Subject: 30 mm bellows vacuum pads, sold as a pair

Hello,

We sell gripper parts online to small firms that pack with a robot arm. They ask for a 30 mm multi-stage bellows vacuum pad that picks up pouches and film packs, some of them oily, indoors at 5 to 40 °C. We want a pair, each pad on its own mount, and expect to sell 20,000 pairs a year. The factory cost should stay near €12 a pair.

Each pad carries 1 kg hanging below it at -60 kPa. At -80 kPa it should draw up by at least 20 mm, and it should seat on work tilted by 10°. One mount holds its pad at a fixed height. The other gives way by at least 3.5 mm when the robot comes down too far, pressing with no more than 12 N, and its tube must not swing round.

The mounts fit 3 mm hard aluminium tool plates, in existing holes for M12 x 1 (12.2 to 12.5 mm) and M10 x 1 (10.2 to 10.5 mm). Buyers tighten hard, so allow for 14 and 7 N m. They need at least 3 mm of height setting. Each unit is at most 85 mm long, and the pair weighs at most 85 g.

The fixed unit takes 6 x 4 mm polyurethane hose from above, which stays on for good. The other takes 4 mm tube from the side, fitted and freed by hand. That tube must hold a 30 N pull, and its connection may reach 20 mm from the centre line.

Returns cost us more than parts do. Nothing may work loose in the parcel or in use, buyers must be able to change a worn pad with hand tools while the mount stays on its plate, and the two pads must be easy to tell apart.

The maker is a small turning shop with a rubber press. It gets hexagon bar in inch sizes only, and the tooling money covers one pad mould.

Regards,
Purchasing

**Design reasoning**

**What the pad has to do**

One kilogram hanging is 9.8 N. A 30 mm lip at -60 kPa pulls π/4 × 30² × 0.06 = 42 N, and the usual quarter of that, 10.6 N, covers the load. I use the full 42 N for everything that holds the pad. At -80 kPa it is 57 N, still little against the cup screw's 830 N, but the rubber round the screw's head is to be pull-tested at that. The other loads are the nuts, at 14 and 7 N m, and the 30 N pull on the side tube.

**Getting 20 mm out of a short bellows**

Four folds at a pitch of 6 mm close root on root. With a 1 mm root and two 0.8 mm flanks, the closed pitch is 2.6 mm. From the lip to the top crest that gives 23.6 - 4 × 2.6 = 13.2 mm, which is too little. Two more folds would add 6.8 mm and just reach 20, but they make the longer unit 88 mm, over the limit. Instead I let the cone above the folds turn inside out round a ø16 waist, which adds 10.7 mm. The stroke is then 23.9 mm from a cup 38.5 mm high. The cone thickens toward the waist so that it springs back when vented. The flanks stay thin, because each extra 0.1 mm costs 0.8 mm of stroke.

The rubber is nitrile, because of the oily film. It is pressed round a turned core, with side slides for the grooves. The folds' inside stretches by about a third to pass the core, so the cup can be blown off warm. One mould serves both mounts: black rubber for one and grey for the other tells them apart.

**Holding rubber without it working loose**

A screw that clamps only rubber slackens as the rubber creeps. Here a hollow M6 screw enters through the mouth, and its ø7 shoulder stops on a metal cone in the holder. The 3 mm web under the head is squeezed to 2.5 mm and no further. At 1 N m the screw pulls about 1/(0.2 × 0.006) = 830 N, and most of that goes into metal. A ø8 socket in the cup grips a ø8.3 pilot on the holder, so cup and washer stay put while the screw goes in. Air passes through the screw's 3 mm bore.

**The fixed mount**

This is a brass barrel, M12 x 1 and 18 mm long, with a 12 mm hexagon at the cup end. Two 4 mm nuts clamp the plate. At 14 N m they pull 14/(0.2 × 0.012) = 5.8 kN through about 63 mm² of barrel, or 93 MPa, against a yield of 310. Aluminium would be lighter, but 85 g leaves room for brass, which cuts fast and plates well. That suits the €12 better than stainless.

The hose stays on for good, so I chose a plain barb with two ø4.5 ridges, which costs less than a releasable fitting. It is turned from 5/16 inch hexagon (7.94 mm), which takes an 8 mm spanner.

**The mount that gives way**

A plunger slides 4 mm in an M10 x 1 barrel. A round shaft would need a key or pin to stop the tube swinging, and a slot would weaken the wall that carries the nuts' clamp force. A hexagonal shaft in a broached hexagon needs neither. With 0.08 mm of play it turns about 1.3° each way. The hexagon guides at the mouth, and a ø4.92 stem guides in the far end.

The spring sits round that stem, inside the barrel. Outside, between block and barrel, it would make the unit longer and leave coils where film can catch. The rate is 69,000 × 0.6⁴/(8 × 5.8³ × 6) = 0.95 N/mm, which gives 6 N at rest and 9.8 N pushed home. The stem's head stops the outward travel and carries the load.

The plunger is stainless on bare brass, greased. Air leaves sideways below the shaft, so the slide needs no seal. The block is 10 mm across flats, too narrow to back the fixed mount's 10.5 mm washer, so this mount has a smaller one.

The barrel wall is the tight spot. At 7 N m the nuts pull 3.5 kN through about 23 mm², which is 150 MPa. With twist and bending I estimate 213 MPa dry and 248 with greased threads, against 310. For that reason the hexagon is broached blind with no undercut.

**A tube lock inside 20 mm**

The port's seat is 4 mm from the centre line, so the fitting has 16 mm. I make it: a ø8 brass body on an M5 stud holds a nitrile sleeve, a stainless claw ring, a pressed guide ring and an acetal release ring. A pull lays the claw ring flat against the guide ring, which makes it stiff. Pressing the release ring dishes it the other way and opens the claws. The outermost face is 17.9 mm from the centre line.

The guide ring is held by its press fit alone, with 0.008 to 0.030 mm of interference. The bore is left bare and the ring is gauged over its nickel, so that plating does not eat the tolerance.

**Making and assembling**

Most of the brass and stainless pieces are turned, which is the shop's trade. So are the nuts, from 16 and 14 mm round bar with the flats cut on. Cold forming would make them cheaper apiece, but it takes tools that the tooling money doesn't cover. The spring is coiled, the claw ring comes from a progressive die, the sleeve is pressed in a small mould of its own and the release ring is injection moulded; the tooling money doesn't cover those tools either, and whether 20,000 pairs a year carry them isn't costed. Washers and fitting gaskets are bought.

For the fixed unit, two nuts go on the barrel, then the barb on its gasket, then washer, cup and screw. For the other, the loaded fitting goes into the block. The greased barrel and spring slide over the shaft, and the stop screw closes them with thread locker. The thin nuts pass over its head, and the cup goes on last. To change a pad, the buyer turns one screw with a 3 mm key through the mouth, and holds the sliding unit's block with a spanner.

**Check against the brief**

- 1 kg at -60 kPa: met on suction, 42 N against 9.8. The grip is to be tested, because I estimate that the lip peels at about 30 N and the folds open above 20 N. So 1 kg should rise at no more than 1 g. On a vertical face I would allow half the load.
- Draw-up of 20 mm at -80 kPa: 23.9 mm free. With 1 kg I estimate 22 mm, and about 17 at -60 kPa. To be tested, as is the cone's return when vented.
- Tilt of 10°: I count on 15° each way. One side closing fully, by 13.2 mm across 30, would give 24°. The seal is to be tested.
- Give of 3.5 mm at 12 N: met on the spring alone, with 4 mm and 9.8 N. Friction in the slide and fast approaches are to be tested.
- Tube must not swing: met, within the 1.3° of play.
- Length: met, 72.5 and 76.2 mm against 85. Side reach: met, 17.9 mm against 20.
- Mass: met by estimate, 72 g a pair against 85.
- Height setting on a 3 mm plate: met, 4.3 mm on the fixed mount and 7.6 on the other, on full threads, against 3. On one flat plate the sliding pad always hangs at least 4.6 mm lower.
- Holes: met, M12 in at least 12.2 mm and M10 in at least 10.2. Tightening at 14 and 7 N m: met by calculation; the M10 barrel has the least margin.
- Hose and tube sizes, fitted and freed by hand: met in layout. The 30 N pull and the hose's hold on the barb are to be tested. At the tightest press fit I estimate 295 MPa in the body's mouth against 310, because a ø8 body leaves 0.45 mm of wall there. That is too close for an estimate, and lasting tension can crack brass, so it stays open: before release the wall must be thicker or the fit's band narrower.
- Oil and temperature: nitrile suits both; ageing is to be tested.
- Nothing loose: the metal stop and thread locker are there for this. Each mount's two nuts are to be tightened against each other before packing. A parcel test is still to do, and so is a long run on a robot, because the cup screws, barb and fitting have no thread locker.
- Pad change, telling apart, one pad mould: met, as told above. Inch hexagon bar: met, with 5/16 inch for the barb and stop screw, and the other hexagons cut on round bar.
- Tooling money: missed, by the tools for the claw ring, the sleeve and the release ring. Before release Purchasing must agree to pay for them, or an M5 push-in fitting within the 16 mm must be found and bought instead. The model still has the fitting that I make, not a bought one.
- €12 a pair: not costed; parts and work must be priced before release. The shared cup, free-cutting brass, hexagon bar, plain barb and standard washers serve it; turning the nuts works against it.

design.py (build123d, millimetres) builds the pieces and their assembly, and ends with product, the parts list, where each made piece names the folder of its shop programs. Its other words: bodies: what moves as one, the first standing still; joins: how the copies of a body hold; joints: a tree, each at 0 in the pose drawn; holds_by: the pair that keeps a setting, or hand, or load; flexible: thin and springy; stops: copies that meet at the end of a range; springs: their two ends; order: each copy with the way it comes from, and how far; show: about six seconds of the product at work; stands: false if it is held, hung or bolted down; mounted: what a wall, door or bench holds; bends: pressed aside as the other moves; part_of: the larger machine; limbs: a latch, tab or flap that bends as part of its piece; yearly: how many are made in a year; spec: the ratings, loads, sizes and flows of such a product; tools: tool points with their payload; tolerances: datums, sizes and fits that matter, by piece.

FILE: design.py
"""Multi-stage bellows vacuum pad, 30 mm: one on a fixed holder with a top barb, one on a sprung holder with a side push-in port."""

import math

from build123d import *


# Threads: major diameter and pitch
M4, M5, M6, M10, M12 = (4, 0.7), (5, 0.8), (6, 1), (10, 1), (12, 1)
DRILL_POINT = 118
EDGE, SMALL_EDGE = 0.3, 0.1  # edge breaks and lead-ins
CROWN = 30  # cone that trims the corners of a hexagon
CROWN_START = 0.95  # of the size across flats
HEXAGON_BAR = 25.4 * 5 / 16  # stock that takes an 8 mm spanner

# Cup, nitrile of Shore A 50 to 60
CUP_D, CUP_H = 30, 38.5
OPENING_D, FUNNEL_H = 20.3, 1.4
LIP_EDGE, LIP_LAND = 0.7, 0.3
FOLDS, FOLD_PITCH = 4, 6
ROOT_D, ROOT_Z, ROOT_H = 22.5, 2.1, 1
RIM_H, RIM_LEDGE = 1.7, 1.2
WALL = 0.8  # of the flanks
RIM_R, RIDGE_R, GROOVE_R = 0.2, 0.8, 0.3
VALLEY_R = 0.3
WAIST_D, WAIST_Z, WAIST_R = 16, 29, 0.8
CONE_Z = 27.5  # inside; the shoulder cone thickens toward the waist, so that it springs back after turning inside out
NECK_D, NECK_H, NECK_R = 18, 6.5, 0.5
NECK_SWELL = 0.25  # a side; a straight neck swells so when it is clamped, here the swell is moulded in
SOCKET_D, SOCKET_DEPTH = 8, 2  # grips the holder's pilot, which centres the cup and keeps it and the washer on until the screw is in
WEB, WEB_HOLE_D, WEB_FLARE = 3, 6, 0.6  # below the socket; the hole is flared toward the screw
RECESS_D = 12.4  # clear of the screw's head, which turns in it
STROKE, LIP_TILT = 23.9, 15  # at -80 kPa; degrees each way
FLANK_RISE = (FOLD_PITCH - RIM_H - ROOT_H) / 2
RIM_Z = ROOT_Z + ROOT_H + FLANK_RISE
CLOSED_PITCH = ROOT_H + 2 * WALL  # flanks flat, root on root

# Cup screw, tightened to 1 N m. Its shoulder is through the web and in the holder's pilot before the head meets the rubber
HEAD_D, HEAD_H, HEAD_EDGE = 12, 3, 0.5
SHOULDER_D, SHOULDER_L = 7, 4  # stretches the web's hole, and seals in it
SCREW_L = 10  # projects 5 from the free cup; the short thread is stronger than its relief
SCREW_BORE, KEY_AF, KEY_DEPTH = 3, 3.05, 4  # for a 3 mm hexagon key
M6_RELIEF_D, M6_RELIEF_L = 4.5, 1.5
SQUEEZE = 0.5  # of the web, a sixth
SEAT_CONE = (SHOULDER_D - M6[0]) / 2  # the shoulder's 90 degree end spreads the rubber, and then stops in the holder's seat
HEAD_Z = SQUEEZE - WEB - SOCKET_DEPTH
SEAT_Z = HEAD_Z + SHOULDER_L

# Washers, JIS B 1256 small series: bore and outside diameter
WASHER, WASHER_T = (10.5, 18), 1.6
SMALL_WASHER = (8.4, 15.5)  # behind the grey neck

# Cup end of both holders, whose heights count from the cup's top
SPIGOT_L, SPIGOT_PLAY = WASHER_T, 0.1  # in its washer
PILOT_D, PILOT_L, PILOT_EDGE = SMALL_WASHER[0] - SPIGOT_PLAY, SOCKET_DEPTH, 0.2
PILOT_BORE = 7.1  # round the screw's shoulder; it keeps the rubber off the seat
M6_DEPTH, M6_DRILL_DEPTH = 7, 8.9

# Fixed holder, for a 12.2 to 12.5 hole in the tool plate; its nuts take 12 to 14 N m
HOLDER_AF, HOLDER_CORNERS, HOLDER_HEX_H = 12, 13.7, 4.4
BARREL_L, BARREL_RELIEF_D, BARREL_RELIEF_L = 18, 10.7, 2
NUT_AF, NUT_H, NUT_CROWN = 14, 4, 15
NUT_ROUNDING, NUT_EDGE = 0.2, 0.2  # taken off the size across corners; chamfer of the corners
NUT_LIFT, NUT_GAP = 4.8, 2.2
SHOULDER_Z = SPIGOT_L + HOLDER_HEX_H
HOLDER_L = SHOULDER_Z + BARREL_L
CLAMP_NUT_ROOM = BARREL_L - NUT_LIFT - 2 * NUT_H - NUT_GAP

# Barb for 6 x 4 tube, tightened to 2 to 2.7 N m
BARB_AF, BARB_CORNERS, BARB_HEX_H = HEXAGON_BAR, 8.8, 2.2
BARB_L, BARB_SHANK_D, BARB_TIP_D, BARB_BORE = 7, 3.9, 3.6, 2.5
RIDGES, RIDGE_D, RIDGE_PITCH, RIDGE_LAND = 2, 4.5, 2.5, 0.4
BARB_STUD_L, BARB_RELIEF_D, BARB_TAP_DEPTH = 8.5, 4.7, 9.5
BARB_GASKET_D, BARB_GASKET_GAP = 9, 0.8
BARB_GASKET_T = 1  # free

# Plunger of the sprung holder: stainless, and greased, in the bare brass of the guide barrel
BLOCK_AF, BLOCK_H, BLOCK_CORNERS = 10, 11.6, 11.5
PORT_Z = SPIGOT_L + 7
SHAFT_AF, SHAFT_CORNERS = 6.5, 7.3
SHAFT_L = 9.8
SLIDE_PLAY = 0.08  # off the shaft and the stop screw's stem
BUFFER = 4
SPOT_FACE_D, SPOT_FACE_DEPTH = 8.2, 1  # widens the flat to 6.9, a seat under the whole gasket
PORT_TAP_DEPTH, PORT_DRILL_DEPTH = 5.2, 6.5  # below the seat
PORT_SEAT = BLOCK_AF / 2 - SPOT_FACE_DEPTH
REGISTER_D, REGISTER_DEPTH = 4.03, 2  # reamed in line with the shaft; it centres the stop screw
M4_DEPTH, M4_DRILL_DEPTH = 8.2, 9.5

# Guide barrel, for a 10.2 to 10.5 hole in the tool plate; its nuts take 5 to 7 N m, one held against the other
GUIDE_L, MOUTH_D, MOUTH_L = 18, 7.8, 0.8
CHAMBER_D, STEM_D, GUIDE_FLOOR = 6.7, 5, 2
GUIDE_HEX_DEPTH = 10.5  # broached blind, past the shaft's travel; no undercut, because this wall carries the nuts' clamp force
THIN_NUT_AF, THIN_NUT_H, THIN_NUT_LIFT = 12, 3, 5.5
BLOCK_TOP = SPIGOT_L + BLOCK_H
SHAFT_TOP = BLOCK_TOP + SHAFT_L
GUIDE_Z = BLOCK_TOP + BUFFER
GUIDE_TOP = GUIDE_Z + GUIDE_L
THIN_NUT_ROOM = GUIDE_L - THIN_NUT_LIFT - 2 * THIN_NUT_H

# Buffer spring: 0.95 N/mm, 6 N at rest and 9.8 N pushed home
SPRING_D, SPRING_WIRE, SPRING_COILS, SPRING_FREE = 6.4, 0.6, 6, 16.5
SPRING_L = GUIDE_TOP - GUIDE_FLOOR - SHAFT_TOP

# Stop screw, stainless, tightened to 0.7 N m with thread locker; its stem is the plunger's rear guide
STOP_AF, STOP_CORNERS, STOP_H = HEXAGON_BAR, 8.8, 2.5  # the thin nuts pass over its corners
STOP_STUD_L, STOP_PLAIN_L = 7, 2  # the thread runs out on the plain part, with no undercut
STEM_L = GUIDE_TOP - SHAFT_TOP

# Push-in fitting for 4 mm tube, inserted 10.9; tightened to 1 N m
FITTING_D, FITTING_L = 8, 11.1
FITTING_STUD_L, M5_RELIEF_D, M5_RELIEF_L = 4.4, 3.9, 1.1  # the stud ends short of the air passage's middle; its thread is stronger than its relief
FITTING_GASKET_D, FITTING_GASKET_GAP = 6.8, 0.5
FITTING_GASKET_T = 0.6  # free
FITTING_BORE, FITTING_KEY_AF = 2.5, 2.55  # for a 2.5 mm hexagon key
TUBE_BORE = 4.2
TUBE_DEPTH = 10.9
SLEEVE_BORE, SLEEVE_Z = 6.2, 3
SLEEVE_D, SLEEVE_LIP_D, SLEEVE_HEEL_D, SLEEVE_MOUTH_D = 6.5, 3.6, 4.3, 5.7
SLEEVE_L, SLEEVE_LIP_L = 2.7, 1.2  # the tube squeezes the lip by a quarter; the sleeve then grows longer, and stays clear of the opened claws

# Tube lock. The claw ring is a disc spring, nipped at its edge between the body's conical ledge and the guide ring.
# A pull on the tube lays it flat against the guide ring, where it is stiff; the release ring dishes it the other way
RING_BORE, CLAW_Z, LEDGE_ANGLE = 7.1, 6.6, 30  # the ledge also leads the sleeve in
CLAWS, CLAW_RING_D, CLAW_T, CLAW_W = 6, 7, 0.15, 1.1
CLAW_ROOT, CLAW_BEND_R, CLAW_ANGLE, CLAW_L = 3, 0.6, 57, 0.9  # the tips stand on a circle of 3.76
CLAW_GAP_R, CLAW_ROOT_R = 1.5, 0.25
RING_PRESS = 0.01  # before the ring's nickel, in a bare bore
RING_BORE_BAND, RING_BAND = (-0.007, 0.002), (0, 0.013)  # the bore is K6; the ring is gauged over its nickel
RING_NECK_D, RING_NECK_L, RING_GROOVE_D, RING_GROOVE_L = 5.95, 2.5, 6.5, 1.85
RING_FLANGE_D, RING_FLANGE_T, RING_FLANGE_GAP = 7.8, 0.3, 0.05  # the ring is pressed home on the claw ring, not on its flange
RELEASE_LONG, RELEASE_WIDE, RELEASE_T = 9.4, 8, 1.4
RELEASE_TRAVEL = 0.5  # the slit nose yields as far as the tube, and then lifts the claws clear of it
RELEASE_D, CATCH_D, NOSE_D, NOSE_L = 5.8, 6.35, 4.9, 2.1
NOSE_DIP = 0.09  # into the claw ring; the nose rests on the claws' bends
CATCH_PLAY = 0.03
SLITS, SLIT_W = 4, 0.9  # up to the flange, so that the fingers snap in unharmed
NOSE_Z = CLAW_Z - NOSE_DIP
RING_Z, RING_TOP = CLAW_Z + CLAW_T, FITTING_L + RING_FLANGE_GAP + RING_FLANGE_T
RING_L = RING_TOP - RING_Z
CATCH_Z = RING_TOP - RING_NECK_L - NOSE_Z - CATCH_PLAY
FLANGE_Z = RING_TOP + RELEASE_TRAVEL - NOSE_Z
RELEASE_L = FLANGE_Z + RELEASE_T
TUBE_STOP_Z = NOSE_Z + RELEASE_L - TUBE_DEPTH

LYING_AT, HEADING, PORT_DROOP = (-64, 23.5, CUP_D / 2), 50.5, 28
THIN_NUT_TURN, STOP_TURN, RELEASE_TURN = -16, -12, 80


def core_d(thread):
    """Tap drill."""
    return thread[0] - thread[1]


def lead(thread):
    """Chamfer at the start of a male thread, to below its root."""
    return 0.7 * thread[1]


def corners(across):
    return across / math.cos(math.radians(30))


def crown(across, outside):
    """Radius at which the cone on a hexagon starts, and its height at the diameter outside."""
    start = CROWN_START * across / 2
    return start, (outside / 2 - start) * math.tan(math.radians(CROWN))


def half_section(*points):
    """A closed outline of (radius, z), to revolve."""
    with BuildSketch(Plane.XZ) as sketch:
        Polygon(*points, align=None)
    return sketch.sketch


def hexagon(across, z, turn=0):
    with BuildSketch(Plane.XY.offset(z)) as sketch:
        RegularPolygon(across / 2, 6, major_radius=False, rotation=turn)
    return sketch.sketch


def flats(across, z, turn=0):
    """What is cut away round a hexagon."""
    with BuildSketch(Plane.XY.offset(z)) as sketch:
        Circle(across)
        RegularPolygon(across / 2, 6, major_radius=False, rotation=turn, mode=Mode.SUBTRACT)
    return sketch.sketch


def tapped_hole(thread, depth, drilled, mouth=SMALL_EDGE):
    """A blind tapped hole from z = 0 upward, with its countersink and the drill's point."""
    r, core = thread[0] / 2, core_d(thread) / 2
    point = core / math.tan(math.radians(DRILL_POINT / 2))
    start = [(r + mouth, 0), (r, mouth)] if mouth else [(r, 0)]
    with BuildPart() as hole:
        revolve(half_section((0, 0), *start, (r, depth), (core, depth), (core, drilled), (0, drilled + point)), Axis.Z)
    return hole.part


def screw_seat():
    """The bore of a holder's pilot, from its mouth to the cone on which the cup screw stops: (radius, z)."""
    r, bore = M6[0] / 2, PILOT_BORE / 2
    return [(bore + SMALL_EDGE, -PILOT_L), (bore, SMALL_EDGE - PILOT_L), (bore, SEAT_Z - (bore - r)), (r, SEAT_Z)]


def pilot():
    """A holder's end, from the axis through the screw's seat to the pilot's outside: (radius, z)."""
    return [(0, SEAT_Z), *screw_seat()[::-1], (PILOT_D / 2 - PILOT_EDGE, -PILOT_L), (PILOT_D / 2, PILOT_EDGE - PILOT_L)]


def cup_thread():
    """The tapped hole behind the screw's seat."""
    return Pos(0, 0, SEAT_Z) * tapped_hole(M6, M6_DEPTH - SEAT_Z, M6_DRILL_DEPTH - SEAT_Z, 0)


def vertices_at(sketch, points):
    return [v for v in sketch.vertices() if any(math.dist((v.X, v.Y), p) < 1e-4 for p in points)]


def cup_outside():
    """The cup as a solid: lip, folds, shoulder cone, waist and neck."""
    r, root, ledge, neck_z = CUP_D / 2, ROOT_D / 2, CUP_D / 2 - RIM_LEDGE, CUP_H - NECK_H
    folds, rims = [], []
    for k in range(FOLDS):
        z, rim = ROOT_Z + k * FOLD_PITCH, RIM_Z + k * FOLD_PITCH
        rims += [(r, rim), (r, rim + RIM_H)]
        folds += [(root, z), (root, z + ROOT_H), (ledge, rim), *rims[-2:], (ledge, rim + RIM_H)]
    waist, top = (WAIST_D / 2, WAIST_Z), (NECK_D / 2 + NECK_SWELL, CUP_H)
    with BuildPart() as body:
        with BuildSketch(Plane.XZ) as section:
            with BuildLine():
                Polyline(top, (0, CUP_H), (0, 0), (r, 0), (r, LIP_EDGE), *folds, waist, (WAIST_D / 2, neck_z), (NECK_D / 2, neck_z))
                TangentArc(top, (NECK_D / 2, neck_z), tangent=(0, -1))
            make_face()
            fillet(vertices_at(section, rims), RIM_R)
            fillet(vertices_at(section, [p for p in folds if p[0] == root]), GROOVE_R)
            fillet(vertices_at(section, [waist]), WAIST_R)
            fillet(vertices_at(section, [top, (NECK_D / 2, neck_z)]), NECK_R)
        revolve(axis=Axis.Z)
    return body.part


def cup_inside():
    """The room in the cup: funnel, folds, head recess and screw hole."""
    ridge, ledge = OPENING_D / 2, CUP_D / 2 - RIM_LEDGE
    slope = FLANK_RISE / (ledge - ROOT_D / 2)
    valley = ledge - (WALL * math.hypot(1, slope) - RIM_H / 2) / slope
    half = (valley - ridge) * slope
    middles = [RIM_Z + RIM_H / 2 + k * FOLD_PITCH for k in range(FOLDS)]
    folds = [p for z in middles for p in ((ridge, z - half), (valley, z), (ridge, z + half))][:-1]
    folds = [(ridge, FUNNEL_H), *folds, (RECESS_D / 2, CONE_Z)]
    hole, floor = WEB_HOLE_D / 2, CUP_H - SOCKET_DEPTH
    web = floor - WEB
    with BuildPart() as room:
        with BuildSketch(Plane.XZ) as section:
            Polygon((0, 0), (CUP_D / 2 - LIP_LAND, 0), *folds, (RECESS_D / 2, web), (hole + WEB_FLARE, web), (hole, web + 2 * WEB_FLARE),
                    (hole, floor), (0, floor), align=None)
            fillet(vertices_at(section, [p for p in folds if p[0] < valley]), RIDGE_R)
            fillet(vertices_at(section, [p for p in folds if p[0] == valley]), VALLEY_R)
        revolve(axis=Axis.Z)
    return room.part


def cup_socket():
    """The room in the cup's top for the holder's pilot."""
    r, floor = SOCKET_D / 2, CUP_H - SOCKET_DEPTH
    with BuildPart() as room:
        revolve(half_section((0, floor), (r, floor), (r, CUP_H - EDGE), (r + EDGE, CUP_H), (0, CUP_H)), Axis.Z)
    return room.part


def make_cup():
    """The lip is at z = 0."""
    with BuildPart() as cup:
        add(cup_outside())
        add(cup_inside(), mode=Mode.SUBTRACT)
        add(cup_socket(), mode=Mode.SUBTRACT)
    return cup.part


def make_cup_screw():
    """The head bears on z = 0; the thread points up."""
    head, shoulder, relief, r, tip = HEAD_D / 2, SHOULDER_D / 2, M6_RELIEF_D / 2, M6[0] / 2, lead(M6)
    thread_z = SHOULDER_L + M6_RELIEF_L
    with BuildPart() as screw:
        revolve(half_section(
            (0, -HEAD_H), (head - HEAD_EDGE, -HEAD_H), (head, HEAD_EDGE - HEAD_H), (head, -EDGE), (head - EDGE, 0),
            (shoulder, 0), (shoulder, SHOULDER_L - SEAT_CONE), (r, SHOULDER_L), (relief, SHOULDER_L), (relief, thread_z),
            (r, thread_z), (r, SCREW_L - tip), (r - tip, SCREW_L), (0, SCREW_L)), Axis.Z)
        with Locations(Plane.XY.offset(-HEAD_H).rotated((180, 0, 0))):
            CounterSinkHole(SCREW_BORE / 2, SCREW_BORE / 2 + 2 * EDGE, counter_sink_angle=90)
        extrude(hexagon(KEY_AF, -HEAD_H), KEY_DEPTH, mode=Mode.SUBTRACT)
    return screw.part


def make_washer(size=WASHER):
    with BuildPart() as washer:
        with BuildSketch():
            Circle(size[1] / 2)
            Circle(size[0] / 2, mode=Mode.SUBTRACT)
        extrude(amount=WASHER_T)
        fillet(washer.edges().group_by(Axis.Z)[-1].sort_by(SortBy.RADIUS)[-1], EDGE)
    return washer.part


def make_small_washer():
    return make_washer(SMALL_WASHER)


def make_gasket(bore=BARB_RELIEF_D, outside=BARB_GASKET_D, thickness=BARB_GASKET_T):
    """Drawn at its free thickness, about z = 0. Its rubber lip closes on the thread's relief, which centres it and keeps it captive."""
    # Its steel core, which bears the tightening, is drawn as one with the rubber
    with BuildPart() as gasket:
        with BuildSketch():
            Circle(outside / 2)
            Circle(bore / 2, mode=Mode.SUBTRACT)
        extrude(amount=thickness / 2, both=True)
        fillet(gasket.edges().filter_by(GeomType.CIRCLE).sort_by(SortBy.RADIUS)[-2:], thickness / 3)
    return gasket.part


def make_port_gasket():
    return make_gasket(M5_RELIEF_D, FITTING_GASKET_D, FITTING_GASKET_T)


def make_fixed_holder():
    """The spigot's face, which meets the cup's top, is at z = 0."""
    spigot, outside, relief, r, tip = (WASHER[0] - SPIGOT_PLAY) / 2, HOLDER_CORNERS / 2, BARREL_RELIEF_D / 2, M12[0] / 2, lead(M12)
    start, drop = crown(HOLDER_AF, HOLDER_CORNERS)
    thread_z = SHOULDER_Z + BARREL_RELIEF_L
    with BuildPart() as holder:
        revolve(half_section(
            *pilot(), (PILOT_D / 2, 0), (spigot - EDGE, 0), (spigot, EDGE), (spigot, SPIGOT_L),
            (outside, SPIGOT_L), (outside, SHOULDER_Z - drop), (start, SHOULDER_Z),
            (relief, SHOULDER_Z), (relief, thread_z), (r, thread_z), (r, HOLDER_L - tip), (r - tip, HOLDER_L), (0, HOLDER_L)), Axis.Z)
        extrude(flats(HOLDER_AF, SPIGOT_L), HOLDER_HEX_H, mode=Mode.SUBTRACT)
        Hole(core_d(M6) / 2)
        add(cup_thread(), mode=Mode.SUBTRACT)
        with Locations(Plane.XY.offset(HOLDER_L).rotated((180, 0, 0))):
            add(tapped_hole(M6, BARB_TAP_DEPTH, BARB_TAP_DEPTH + M6[1]), mode=Mode.SUBTRACT)
    return holder.part


def make_lock_nut(thread=M12, across=NUT_AF, height=NUT_H):
    r, outside = thread[0] / 2, (corners(across) - NUT_ROUNDING) / 2
    start = outside - NUT_EDGE / math.tan(math.radians(NUT_CROWN))
    with BuildPart() as nut:
        revolve(half_section(
            (r, EDGE), (r + EDGE, 0), (start, 0), (outside, NUT_EDGE), (outside, height - NUT_EDGE), (start, height), (r + EDGE, height), (r, height - EDGE)), Axis.Z)
        extrude(flats(across, 0), height, mode=Mode.SUBTRACT)
    return nut.part


def make_thin_nut():
    return make_lock_nut(M10, THIN_NUT_AF, THIN_NUT_H)


def barb_ridges():
    """The hose end's outline, from the hexagon up."""
    top, points = BARB_HEX_H + BARB_L, [(BARB_SHANK_D / 2 + EDGE, BARB_HEX_H), (BARB_SHANK_D / 2, BARB_HEX_H + EDGE)]
    for k in range(RIDGES, 0, -1):
        z = top - k * RIDGE_PITCH
        points += [(BARB_SHANK_D / 2, z - RIDGE_LAND), (RIDGE_D / 2, z), (RIDGE_D / 2, z + RIDGE_LAND)]
    return [*points, (BARB_TIP_D / 2, top)]


def make_barb():
    """The hexagon bears on z = 0."""
    r, tip, relief, outside = M6[0] / 2, lead(M6), BARB_RELIEF_D / 2, BARB_CORNERS / 2
    start, drop = crown(BARB_AF, BARB_CORNERS)
    with BuildPart() as barb:
        revolve(half_section(
            (0, -BARB_STUD_L), (r - tip, -BARB_STUD_L), (r, tip - BARB_STUD_L), (r, -M6_RELIEF_L), (relief, -M6_RELIEF_L), (relief, 0),
            (outside, 0), (outside, BARB_HEX_H - drop), (start, BARB_HEX_H), *barb_ridges(), (0, BARB_HEX_H + BARB_L)), Axis.Z)
        extrude(flats(BARB_AF, 0), BARB_HEX_H, mode=Mode.SUBTRACT)
        with Locations((0, 0, BARB_HEX_H + BARB_L)):
            CounterSinkHole(BARB_BORE / 2, BARB_BORE / 2 + EDGE / 2, counter_sink_angle=90)
    return barb.part


def make_plunger():
    """The cup's top is at z = 0; the port looks along +x."""
    block, shaft = BLOCK_CORNERS / 2, SHAFT_CORNERS / 2
    with BuildPart() as plunger:
        revolve(half_section(
            *pilot(), (PILOT_D / 2, SPIGOT_L), (block, SPIGOT_L), (block, BLOCK_TOP - EDGE), (block - EDGE, BLOCK_TOP),
            (shaft, BLOCK_TOP), (shaft, SHAFT_TOP - EDGE), (shaft - EDGE, SHAFT_TOP), (0, SHAFT_TOP)), Axis.Z)
        extrude(flats(BLOCK_AF, SPIGOT_L, 30), BLOCK_H, mode=Mode.SUBTRACT)
        extrude(flats(SHAFT_AF - SLIDE_PLAY, BLOCK_TOP, 30), SHAFT_L, mode=Mode.SUBTRACT)
        add(cup_thread(), mode=Mode.SUBTRACT)
        with Locations(Plane((PORT_SEAT, 0, PORT_Z), z_dir=(-1, 0, 0))):
            Cylinder(SPOT_FACE_D / 2, BLOCK_AF, align=(Align.CENTER, Align.CENTER, Align.MAX), mode=Mode.SUBTRACT)
            add(tapped_hole(M5, PORT_TAP_DEPTH, PORT_DRILL_DEPTH, 0), mode=Mode.SUBTRACT)
        with Locations(Plane.XY.offset(SHAFT_TOP).rotated((180, 0, 0))):
            add(tapped_hole(M4, M4_DEPTH, M4_DRILL_DEPTH), mode=Mode.SUBTRACT)
        with Locations((0, 0, SHAFT_TOP)):
            Hole(REGISTER_D / 2, REGISTER_DEPTH)
    return plunger.part


def make_guide_barrel():
    """The mouth is at z = 0."""
    r, tip, mouth, bore, hole, floor = M10[0] / 2, lead(M10), MOUTH_D / 2, CHAMBER_D / 2, STEM_D / 2, GUIDE_L - GUIDE_FLOOR
    with BuildPart() as barrel:
        revolve(half_section(
            (mouth, 0), (r - tip, 0), (r, tip), (r, GUIDE_L - tip), (r - tip, GUIDE_L), (hole + EDGE, GUIDE_L), (hole, GUIDE_L - EDGE), (hole, floor),
            (bore, floor), (bore, MOUTH_L + mouth - bore), (mouth, MOUTH_L)), Axis.Z)
        extrude(hexagon(SHAFT_AF, 0), GUIDE_HEX_DEPTH, mode=Mode.SUBTRACT)
    return barrel.part


def make_spring():
    with BuildPart() as spring:
        with BuildSketch():
            Circle(SPRING_D / 2)
            Circle(SPRING_D / 2 - SPRING_WIRE, mode=Mode.SUBTRACT)
        extrude(amount=SPRING_L)
    return spring.part


def make_stop_screw():
    """The head meets the barrel at z = 0; the stem's shoulder bears on the plunger."""
    r, tip, stem, outside, end = M4[0] / 2, lead(M4), (STEM_D - SLIDE_PLAY) / 2, STOP_CORNERS / 2, -STEM_L - STOP_STUD_L
    start, drop = crown(STOP_AF, STOP_CORNERS)
    with BuildPart() as screw:
        revolve(half_section(
            (0, end), (r - tip, end), (r, end + tip), (r, -STEM_L), (stem, -STEM_L), (stem, 0),
            (start, 0), (outside, drop), (outside, STOP_H - drop), (start, STOP_H), (0, STOP_H)), Axis.Z)
        extrude(flats(STOP_AF, 0), STOP_H, mode=Mode.SUBTRACT)
    return screw.part


def ledge_z(diameter):
    """Height of the conical ledge that carries the claw ring's edge."""
    return CLAW_Z + (diameter - CLAW_RING_D) / 2 * math.tan(math.radians(LEDGE_ANGLE))


def make_fitting_body():
    """The seat is at z = 0."""
    r, tip, relief, outside, edge = M5[0] / 2, lead(M5), M5_RELIEF_D / 2, FITTING_D / 2, EDGE / 2
    with BuildPart() as body:
        revolve(half_section(
            (0, -FITTING_STUD_L), (r - tip, -FITTING_STUD_L), (r, tip - FITTING_STUD_L), (r, -M5_RELIEF_L), (relief, -M5_RELIEF_L), (relief, 0),
            (outside - edge, 0), (outside, edge), (outside, FITTING_L - edge), (outside - edge, FITTING_L), (0, FITTING_L)), Axis.Z)
        with Locations((0, 0, FITTING_L)):
            Hole(FITTING_BORE / 2)
            Hole(TUBE_BORE / 2, FITTING_L - TUBE_STOP_Z)
            Hole(SLEEVE_BORE / 2, FITTING_L - SLEEVE_Z)
            CounterSinkHole(RING_BORE / 2, RING_BORE / 2 + edge, FITTING_L - ledge_z(RING_BORE), 90)
        ledge = [(d / 2, ledge_z(d)) for d in (SLEEVE_BORE, RING_BORE)]
        revolve(half_section((0, ledge[0][1]), *ledge, (0, ledge[1][1])), Axis.Z, mode=Mode.SUBTRACT)
        extrude(hexagon(FITTING_KEY_AF, -FITTING_STUD_L), FITTING_STUD_L + TUBE_STOP_Z, mode=Mode.SUBTRACT)
    return body.part


def make_sleeve():
    """Its lip seals on the tube; its cone leaves room for the claws."""
    r, heel = SLEEVE_D / 2, SLEEVE_HEEL_D / 2
    with BuildPart() as sleeve:
        with BuildSketch(Plane.XZ):
            with BuildLine():
                Polyline((heel, 0), (r - EDGE, 0), (r, EDGE), (r, SLEEVE_L), (SLEEVE_MOUTH_D / 2, SLEEVE_L), (heel, SLEEVE_LIP_L))
                ThreePointArc((heel, SLEEVE_LIP_L), (SLEEVE_LIP_D / 2, SLEEVE_LIP_L / 2), (heel, 0))
            make_face()
        revolve(axis=Axis.Z)
    return sleeve.part


def claw_window(tip):
    """The opening between claws that reach in to the radius tip: (x, y, radius of the corner)."""
    half = CLAW_W / 2
    one = [(CLAW_ROOT, -half, CLAW_ROOT_R), (tip, -half, 0), (tip, half, 0), (CLAW_ROOT, half, CLAW_ROOT_R),
           (CLAW_ROOT, CLAW_ROOT * math.tan(math.pi / CLAWS), CLAW_GAP_R)]
    turns = [2 * math.pi * k / CLAWS for k in range(CLAWS)]
    return [(x * math.cos(a) - y * math.sin(a), x * math.sin(a) + y * math.cos(a), r) for a in turns for x, y, r in one]


def make_claw_ring():
    """The rim lies on z = 0; the claws lean down and inward, and bite when the tube is pulled."""
    window = claw_window(CLAW_ROOT / 2)
    gaps, roots = ([p[:2] for p in window if p[2] == radius] for radius in (CLAW_GAP_R, CLAW_ROOT_R))
    with BuildPart() as ring:
        with BuildSketch() as rim:
            Circle(CLAW_RING_D / 2)
            Polygon(*gaps, align=None, mode=Mode.SUBTRACT)
            fillet(vertices_at(rim, gaps), CLAW_GAP_R)
        extrude(amount=CLAW_T)
        with BuildPart(mode=Mode.PRIVATE) as claw:
            with BuildSketch(Plane.XZ):
                with BuildLine():
                    arcs = [CenterArc((CLAW_ROOT, -CLAW_BEND_R), CLAW_BEND_R + t, 90, CLAW_ANGLE) for t in (0, CLAW_T)]
                    Line(arcs[0] @ 0, arcs[1] @ 0)
                    Polyline(arcs[0] @ 1, *(arc @ 1 + (arc % 1) * CLAW_L for arc in arcs), arcs[1] @ 1)
                make_face()
            extrude(amount=CLAW_W / 2 + CLAW_ROOT_R, both=True)
        with PolarLocations(0, CLAWS):
            add(claw.part)
        with BuildSketch() as opening:
            Polygon(*[p[:2] for p in window], align=None)
            fillet(vertices_at(opening, roots), CLAW_ROOT_R)
            fillet(vertices_at(opening, gaps), CLAW_GAP_R)
        extrude(amount=CLAW_ROOT, both=True, mode=Mode.SUBTRACT)
    return ring.part


def make_guide_ring():
    """The face that backs the claw ring's whole rim is at z = 0; the release ring's catch slides in the groove."""
    r, neck, groove, step, edge = (RING_BORE + RING_PRESS) / 2, RING_NECK_D / 2, RING_GROOVE_D / 2, RING_L - RING_NECK_L, SMALL_EDGE
    flange, seat, lip = RING_FLANGE_D / 2, RING_L - RING_FLANGE_T, step - RING_GROOVE_L
    with BuildPart() as ring:
        revolve(half_section(
            (neck, 0), (r - edge, 0), (r, EDGE), (r, seat), (flange, seat), (flange, RING_L),
            (neck + 2 * edge, RING_L), (neck, RING_L - 2 * edge), (neck, step), (groove, step), (groove, lip), (neck, lip)), Axis.Z)
    return ring.part


def make_release_ring():
    """The nose, which spreads the claws, is at z = 0."""
    with BuildPart() as ring:
        with BuildSketch(Plane.XY.offset(FLANGE_Z)):
            Ellipse(RELEASE_LONG / 2, RELEASE_WIDE / 2)
        extrude(amount=RELEASE_T)
        fillet(ring.edges().group_by(Axis.Z)[-1], EDGE)
        revolve(half_section(
            (0, 0), (NOSE_D / 2, 0), (CATCH_D / 2, NOSE_L), (CATCH_D / 2, CATCH_Z), (RELEASE_D / 2, CATCH_Z), (RELEASE_D / 2, FLANGE_Z), (0, FLANGE_Z)), Axis.Z)
        with Locations((0, 0, RELEASE_L)):
            CounterSinkHole(TUBE_BORE / 2, TUBE_BORE / 2 + EDGE, counter_sink_angle=90)
        with BuildSketch():
            with PolarLocations(CATCH_D / 2, SLITS, 180 / SLITS):
                Rectangle(CATCH_D / 2, SLIT_W)
        extrude(amount=FLANGE_Z, mode=Mode.SUBTRACT)
    return ring.part


# Frames: the black cup's top; the grey cup's lip and top; the seat of the push-in fitting
standing = Pos(0, 0, CUP_H)
lying_lip = Pos(LYING_AT) * Rot(0, 0, HEADING) * Rot(0, 90, 0) * Rot(0, 0, PORT_DROOP - 90)
lying = lying_lip * Pos(0, 0, CUP_H)
port = lying * Pos(PORT_SEAT + FITTING_GASKET_GAP, 0, PORT_Z) * Rot(0, 90, 0)

if __name__ == "__main__":
    cup, cup_screw, lock_nut, thin_nut = make_cup(), make_cup_screw(), make_lock_nut(), make_thin_nut()
    assembly = Compound(children=[
        standing * make_fixed_holder(),  # Fixed holder-1
        *[standing * Pos(0, 0, SHOULDER_Z + NUT_LIFT + k * (NUT_H + NUT_GAP)) * lock_nut for k in range(2)],  # Lock nut
        standing * Pos(0, 0, HOLDER_L + BARB_GASKET_GAP / 2) * make_gasket(),  # Barb gasket-1
        standing * Pos(0, 0, HOLDER_L + BARB_GASKET_GAP) * make_barb(),  # Barb-1
        standing * make_washer(),  # Washer-1
        Location() * cup,  # Black cup-1
        standing * Pos(0, 0, HEAD_Z) * cup_screw,  # Cup screw-1
        lying * Pos(0, 0, GUIDE_Z) * Rot(0, 0, 30) * make_guide_barrel(),  # Guide barrel-1
        *[lying * Pos(0, 0, GUIDE_Z + THIN_NUT_LIFT + k * THIN_NUT_H) * Rot(0, 0, THIN_NUT_TURN) * thin_nut for k in range(2)],  # Thin nut
        lying * make_plunger(),  # Plunger-1
        lying * Pos(0, 0, SHAFT_TOP) * make_spring(),  # Spring-1
        lying * Pos(0, 0, GUIDE_TOP) * Rot(0, 0, STOP_TURN) * make_stop_screw(),  # Stop screw-1
        port * Pos(0, 0, -FITTING_GASKET_GAP / 2) * make_port_gasket(),  # Port gasket-1
        port * make_fitting_body(),  # Fitting body-1
        port * Pos(0, 0, SLEEVE_Z) * make_sleeve(),  # Seal sleeve-1
        port * Pos(0, 0, CLAW_Z) * make_claw_ring(),  # Claw ring-1
        port * Pos(0, 0, RING_Z) * make_guide_ring(),  # Guide ring-1
        port * Pos(0, 0, NOSE_Z) * Rot(0, 0, RELEASE_TURN) * make_release_ring(),  # Release ring-1
        lying * make_small_washer(),  # Small washer-1
        lying_lip * cup,  # Grey cup-1
        lying * Pos(0, 0, HEAD_Z) * cup_screw,  # Cup screw-2
    ])


def at(frame, z=0):
    """A point on a frame's axis."""
    return list((frame * Pos(0, 0, z)).position)


def way(frame, sign=1):
    return list(frame.z_axis.direction * sign)


def male(thread, z0, z1):
    return {"male": True, "d": thread[0], "pitch": thread[1], "from": [0, 0, z0], "to": [0, 0, z1]}


def female(thread, z0, z1):
    return {**male(thread, z0, z1), "male": False}


def brass(folder, *threads):
    return {"folder": folder, "material": "brass C360", "finish": "nickel", "threads": list(threads)}


def stainless(folder, *threads):
    return {**brass(folder, *threads), "material": "stainless steel 303", "finish": "stainless steel"}


def gauged(diameter, z, band):
    """One side of the guide ring's press fit."""
    return {"features": [{"at": [diameter / 2, 0, z], "size": list(band), "ra": 0.8}]}


def nut_joint(name, frame, thread, z, down, up, other, aside, **words):
    """A nut that runs from down to up (mm) along its barrel, once the other nut is run aside (mm)."""
    degrees = 360 / thread[1]
    return {"name": name, "type": "screw", "on": "tool plate", "moves": f"{name} nut", "at": at(frame, z), "axis": way(frame), "pitch": thread[1],
            "range": [down * degrees, up * degrees], "after": {other: aside * degrees}, **words}


def band(z0, z1):
    return [[-CUP_D, -CUP_D, z0], [CUP_D, CUP_D, z1]]


def fold(k):
    """Crest k, counted from the lip, rises until its root lies on the next."""
    cuts = [-1, *(ROOT_Z + ROOT_H + GROOVE_R + n * FOLD_PITCH for n in range(FOLDS)), CONE_Z]
    return {"name": CRESTS[k], "of": "Black cup-1", "box": band(cuts[k], cuts[k + 1]), "at": [STROKE_ARM, 0, cuts[k + 1] + RISES[k] / 2], "axis": [0, 1, 0],
            "range": [0, DRAWN_IN[CRESTS[k]]], "after": {name: DRAWN_IN[name] for name in CRESTS[k + 1:]}}


# The bellows strokes straight along its axis. The lip lies down on the work and the folds close root on root, 2.6 apart, which gives 13.2;
# the shoulder cone turns inside out round the waist, and the stack rises the other 10.7 round the neck.
STROKE_ARM = 700
CRESTS = ["lip stroke", *(f"fold {k + 1} stroke" for k in range(FOLDS))]
CREST_Z = [0, *(RIM_Z + RIM_H / 2 + k * FOLD_PITCH for k in range(FOLDS))]
RISES = [STROKE + k * CLOSED_PITCH - z for k, z in enumerate(CREST_Z)]
DRAWN_IN = {name: math.degrees(rise / STROKE_ARM) for name, rise in zip(CRESTS, RISES)}

UP, DOWN = way(standing), way(standing, -1)
BACK, FRONT, OUT = way(lying), way(lying, -1), way(port)

product = {
    "name": "Multi-stage bellows vacuum pad, 30 mm: top-barb and sprung side-port units",
    "yearly": 20000,
    "part_of": "vacuum gripper on a robot's tool plate",
    "pieces": {
        "Black cup": {"folder": "cup", "material": "rubber NBR", "finish": "#2a2c31 rubber"},
        "Grey cup": {"folder": "cup", "material": "rubber NBR", "finish": "#96999b rubber"},
        "Cup screw": brass("cup_screw", male(M6, SHOULDER_L + M6_RELIEF_L, SCREW_L)),
        "Washer": {"bought": "plain washer JIS B 1256 small 10.5 x 18 x 1.6", "material": "steel DC01", "finish": "zinc steel"},
        "Small washer": {"bought": "plain washer JIS B 1256 small 8.4 x 15.5 x 1.6", "material": "steel DC01", "finish": "nickel"},
        "Fixed holder": brass("fixed_holder", male(M12, SHOULDER_Z + BARREL_RELIEF_L, HOLDER_L), female(M6, SEAT_Z, M6_DEPTH), female(M6, HOLDER_L, HOLDER_L - BARB_TAP_DEPTH)),
        "Lock nut": {"folder": "lock_nut", "material": "free-cutting steel 11SMn30", "finish": "zinc steel", "threads": [female(M12, 0, NUT_H)]},
        "Barb gasket": {"bought": "M6 fitting gasket, nitrile on a steel core", "material": "rubber NBR", "finish": "black rubber"},
        "Barb": brass("barb", male(M6, -BARB_STUD_L, -M6_RELIEF_L)),
        "Guide barrel": brass("guide_barrel", male(M10, 0, GUIDE_L)),
        "Thin nut": brass("thin_nut", female(M10, 0, THIN_NUT_H)),
        "Plunger": stainless("plunger", female(M6, SEAT_Z, M6_DEPTH), female(M4, SHAFT_TOP - REGISTER_DEPTH, SHAFT_TOP - M4_DEPTH),
                             {**female(M5, 0, 0), "from": [PORT_SEAT, 0, PORT_Z], "to": [PORT_SEAT - PORT_TAP_DEPTH, 0, PORT_Z]}),
        "Spring": {"folder": "spring", "material": "stainless steel 304", "finish": "stainless steel"},
        "Stop screw": stainless("stop_screw", male(M4, -STEM_L - STOP_STUD_L, -STEM_L - STOP_PLAIN_L)),
        "Port gasket": {"bought": "M5 fitting gasket, nitrile on a steel core", "material": "rubber NBR", "finish": "black rubber"},
        "Fitting body": brass("fitting_body", male(M5, -FITTING_STUD_L, -M5_RELIEF_L)),
        "Seal sleeve": {"folder": "sleeve", "material": "rubber NBR", "finish": "black rubber"},
        "Claw ring": {"folder": "claw_ring", "material": "stainless spring steel 301", "finish": "stainless steel", "flexible": True},
        "Guide ring": brass("guide_ring"),
        "Release ring": {"folder": "release_ring", "material": "acetal (POM)", "finish": "black plastic", "flexible": True},
    },
    "stands": False,
    "mounted": ["Fixed holder-1", "Guide barrel-1"],
    "bodies": {
        "tool plate": ["Fixed holder-1", "Guide barrel-1"],
        "plunger": ["Plunger-1", "Stop screw-1", "Port gasket-1", "Fitting body-1", "Seal sleeve-1", "Claw ring-1", "Guide ring-1", "Small washer-1", "Grey cup-1", "Cup screw-2"],
        "release ring": ["Release ring-1"],
        "black height nut": ["Lock nut-1"],
        "black clamp nut": ["Lock nut-2"],
        "grey height nut": ["Thin nut-1"],
        "grey clamp nut": ["Thin nut-2"],
    },
    "joins": [
        ["Guide ring-1", "Fitting body-1", "press"],
        ["Stop screw-1", "Plunger-1", "glue"],  # thread locker
    ],
    # The press fit alone holds the tube lock in the body
    "tolerances": {"Fitting body": gauged(RING_BORE, RING_Z + RING_L / 2, RING_BORE_BAND), "Guide ring": gauged(RING_BORE + RING_PRESS, RING_L / 2, RING_BAND)},
    "joints": [
        {"name": "buffer", "type": "slide", "on": "tool plate", "moves": "plunger", "at": at(lying, SHAFT_TOP), "axis": BACK, "range": [0, BUFFER]},
        {"name": "release", "type": "slide", "on": "plunger", "moves": "release ring", "at": at(port, RING_TOP), "axis": way(port, -1), "range": [0, RELEASE_TRAVEL], "holds_by": "hand"},
        nut_joint("black height", standing, M12, SHOULDER_Z + NUT_LIFT, -NUT_LIFT, NUT_GAP + CLAMP_NUT_ROOM, "black clamp", CLAMP_NUT_ROOM),
        nut_joint("black clamp", standing, M12, HOLDER_L - CLAMP_NUT_ROOM, -NUT_GAP - NUT_LIFT, CLAMP_NUT_ROOM + NUT_H, "black height", -NUT_LIFT, comes_out=True),
        nut_joint("grey height", lying, M10, GUIDE_Z + THIN_NUT_LIFT, -THIN_NUT_LIFT - THIN_NUT_H, THIN_NUT_ROOM, "grey clamp", THIN_NUT_ROOM, comes_out=True),
        nut_joint("grey clamp", lying, M10, GUIDE_TOP - THIN_NUT_ROOM, -THIN_NUT_LIFT, THIN_NUT_ROOM + THIN_NUT_H, "grey height", -THIN_NUT_LIFT, comes_out=True),
    ],
    "limbs": [
        *[fold(k) for k in range(FOLDS + 1)],
        {"name": "lip tilt", "of": "Grey cup-1", "box": band(-1, WAIST_Z), "at": at(lying_lip, WAIST_Z), "axis": UP, "range": [-LIP_TILT, LIP_TILT]},
    ],
    "stops": [
        {"joint": "black height", "at": -360 * NUT_LIFT / M12[1], "between": ["Lock nut-1", "Fixed holder-1"]},
        {"joint": "buffer", "at": 0, "between": ["Stop screw-1", "Guide barrel-1"]},
        {"joint": "buffer", "at": BUFFER, "between": ["Plunger-1", "Guide barrel-1"]},
        {"joint": "release", "at": 0, "between": ["Release ring-1", "Guide ring-1"]},
        {"joint": "release", "at": RELEASE_TRAVEL, "between": ["Release ring-1", "Guide ring-1"]},
    ],
    "springs": [{"copy": "Spring-1", "from": ["plunger", at(lying, SHAFT_TOP)], "to": ["tool plate", at(lying, SHAFT_TOP + SPRING_L)]}],
    "bends": [["Claw ring-1", "Release ring-1"]],  # the claw ring dishes, and pushes the release ring back
    # The folds stay drawn in up to 20 N, so 1 kg rises at no more than 1 g; the lip peels off at 30 N
    "tools": [{"on": "Black cup-1", "at": [0, 0, 0], "payload_kg": 1}, {"on": "Grey cup-1", "at": at(lying_lip), "payload_kg": 1}],
    "order": [
        {"put": ["Fixed holder-1"]},
        {"put": ["Lock nut-1"], "from": UP, "travel": 18},
        {"put": ["Lock nut-2"], "from": UP, "travel": 20},
        {"group": "barb with gasket", "steps": [
            {"put": ["Barb-1"]},
            {"put": ["Barb gasket-1"], "from": DOWN, "travel": 8},
        ]},
        {"put": ["@barb with gasket"], "from": UP, "travel": 30},
        {"put": ["Washer-1"], "from": DOWN, "travel": 8},
        {"put": ["Black cup-1"], "from": DOWN, "travel": 14},
        {"put": ["Cup screw-1"], "from": DOWN, "travel": 50},
        {"group": "push-in fitting", "steps": [
            {"put": ["Fitting body-1"]},
            {"put": ["Seal sleeve-1"], "from": OUT, "travel": 10},
            {"put": ["Claw ring-1"], "from": OUT, "travel": 14},
            {"put": ["Guide ring-1"], "from": OUT, "travel": 18},
            {"put": ["Release ring-1"], "from": OUT, "travel": 26},
            {"put": ["Port gasket-1"], "from": way(port, -1), "travel": 8},
        ]},
        {"group": "side-port unit", "steps": [
            {"put": ["Plunger-1"]},
            {"put": ["@push-in fitting"], "from": OUT, "travel": 10},
            {"group": "guide with spring", "steps": [
                {"put": ["Guide barrel-1"]},
                {"put": ["Spring-1"], "from": FRONT, "travel": 20},
            ]},
            {"put": ["@guide with spring"], "from": BACK, "travel": 15},
            {"put": ["Stop screw-1"], "from": BACK, "travel": 24},
            {"put": ["Thin nut-1"], "from": BACK, "travel": 20},
            {"put": ["Thin nut-2"], "from": BACK, "travel": 24},
            {"put": ["Small washer-1"], "from": FRONT, "travel": 8},
            {"put": ["Grey cup-1"], "from": FRONT, "travel": 14},
            {"put": ["Cup screw-2"], "from": FRONT, "travel": 50},
        ]},
        {"put": ["@side-port unit"], "from": UP, "travel": 40},
    ],
    "show": [
        {"move": {"black height": -360, "black clamp": -360, "grey height": -360, "grey clamp": 360}, "seconds": 1},
        {"move": {"lip tilt": LIP_TILT, "buffer": BUFFER}, "seconds": 1},
        {"move": {**DRAWN_IN, "lip tilt": -LIP_TILT}, "seconds": 1.5},
        {"move": {"lip tilt": 0, "buffer": 0}, "seconds": 1},
        {"move": {**dict.fromkeys(DRAWN_IN, 0), "release": RELEASE_TRAVEL}, "seconds": 1.2},
        {"move": {"release": 0, "black height": 0, "black clamp": 0, "grey height": 0, "grey clamp": 0}, "seconds": 0.8},
    ],
    "spec": {
        "grams": 72,
        "mates": [["Fixed holder-1", "M12x1"], ["Guide barrel-1", "M10x1"]],
        # Full suction; the nuts' tightening; a pull on the tube, which the claws pass to the guide ring
        "loads": [{"on": "Cup screw-1", "newtons": 42, "way": DOWN}, {"on": "Cup screw-2", "newtons": 42, "way": FRONT},
                  {"joint": "black clamp", "newton_metres": 14}, {"joint": "grey clamp", "newton_metres": 7}, {"on": "Claw ring-1", "newtons": 30, "way": OUT}],
        "flows": [
            {"of": "air", "bar": 0.8, "in": [0, 0, ROOT_Z], "out": at(standing, HOLDER_L + BARB_GASKET_GAP + BARB_L), "bore": 2.4},
            {"of": "air", "bar": 0.8, "in": at(lying_lip, ROOT_Z), "out": at(port, TUBE_STOP_Z + 1), "bore": 1.9},
        ],
    },
}
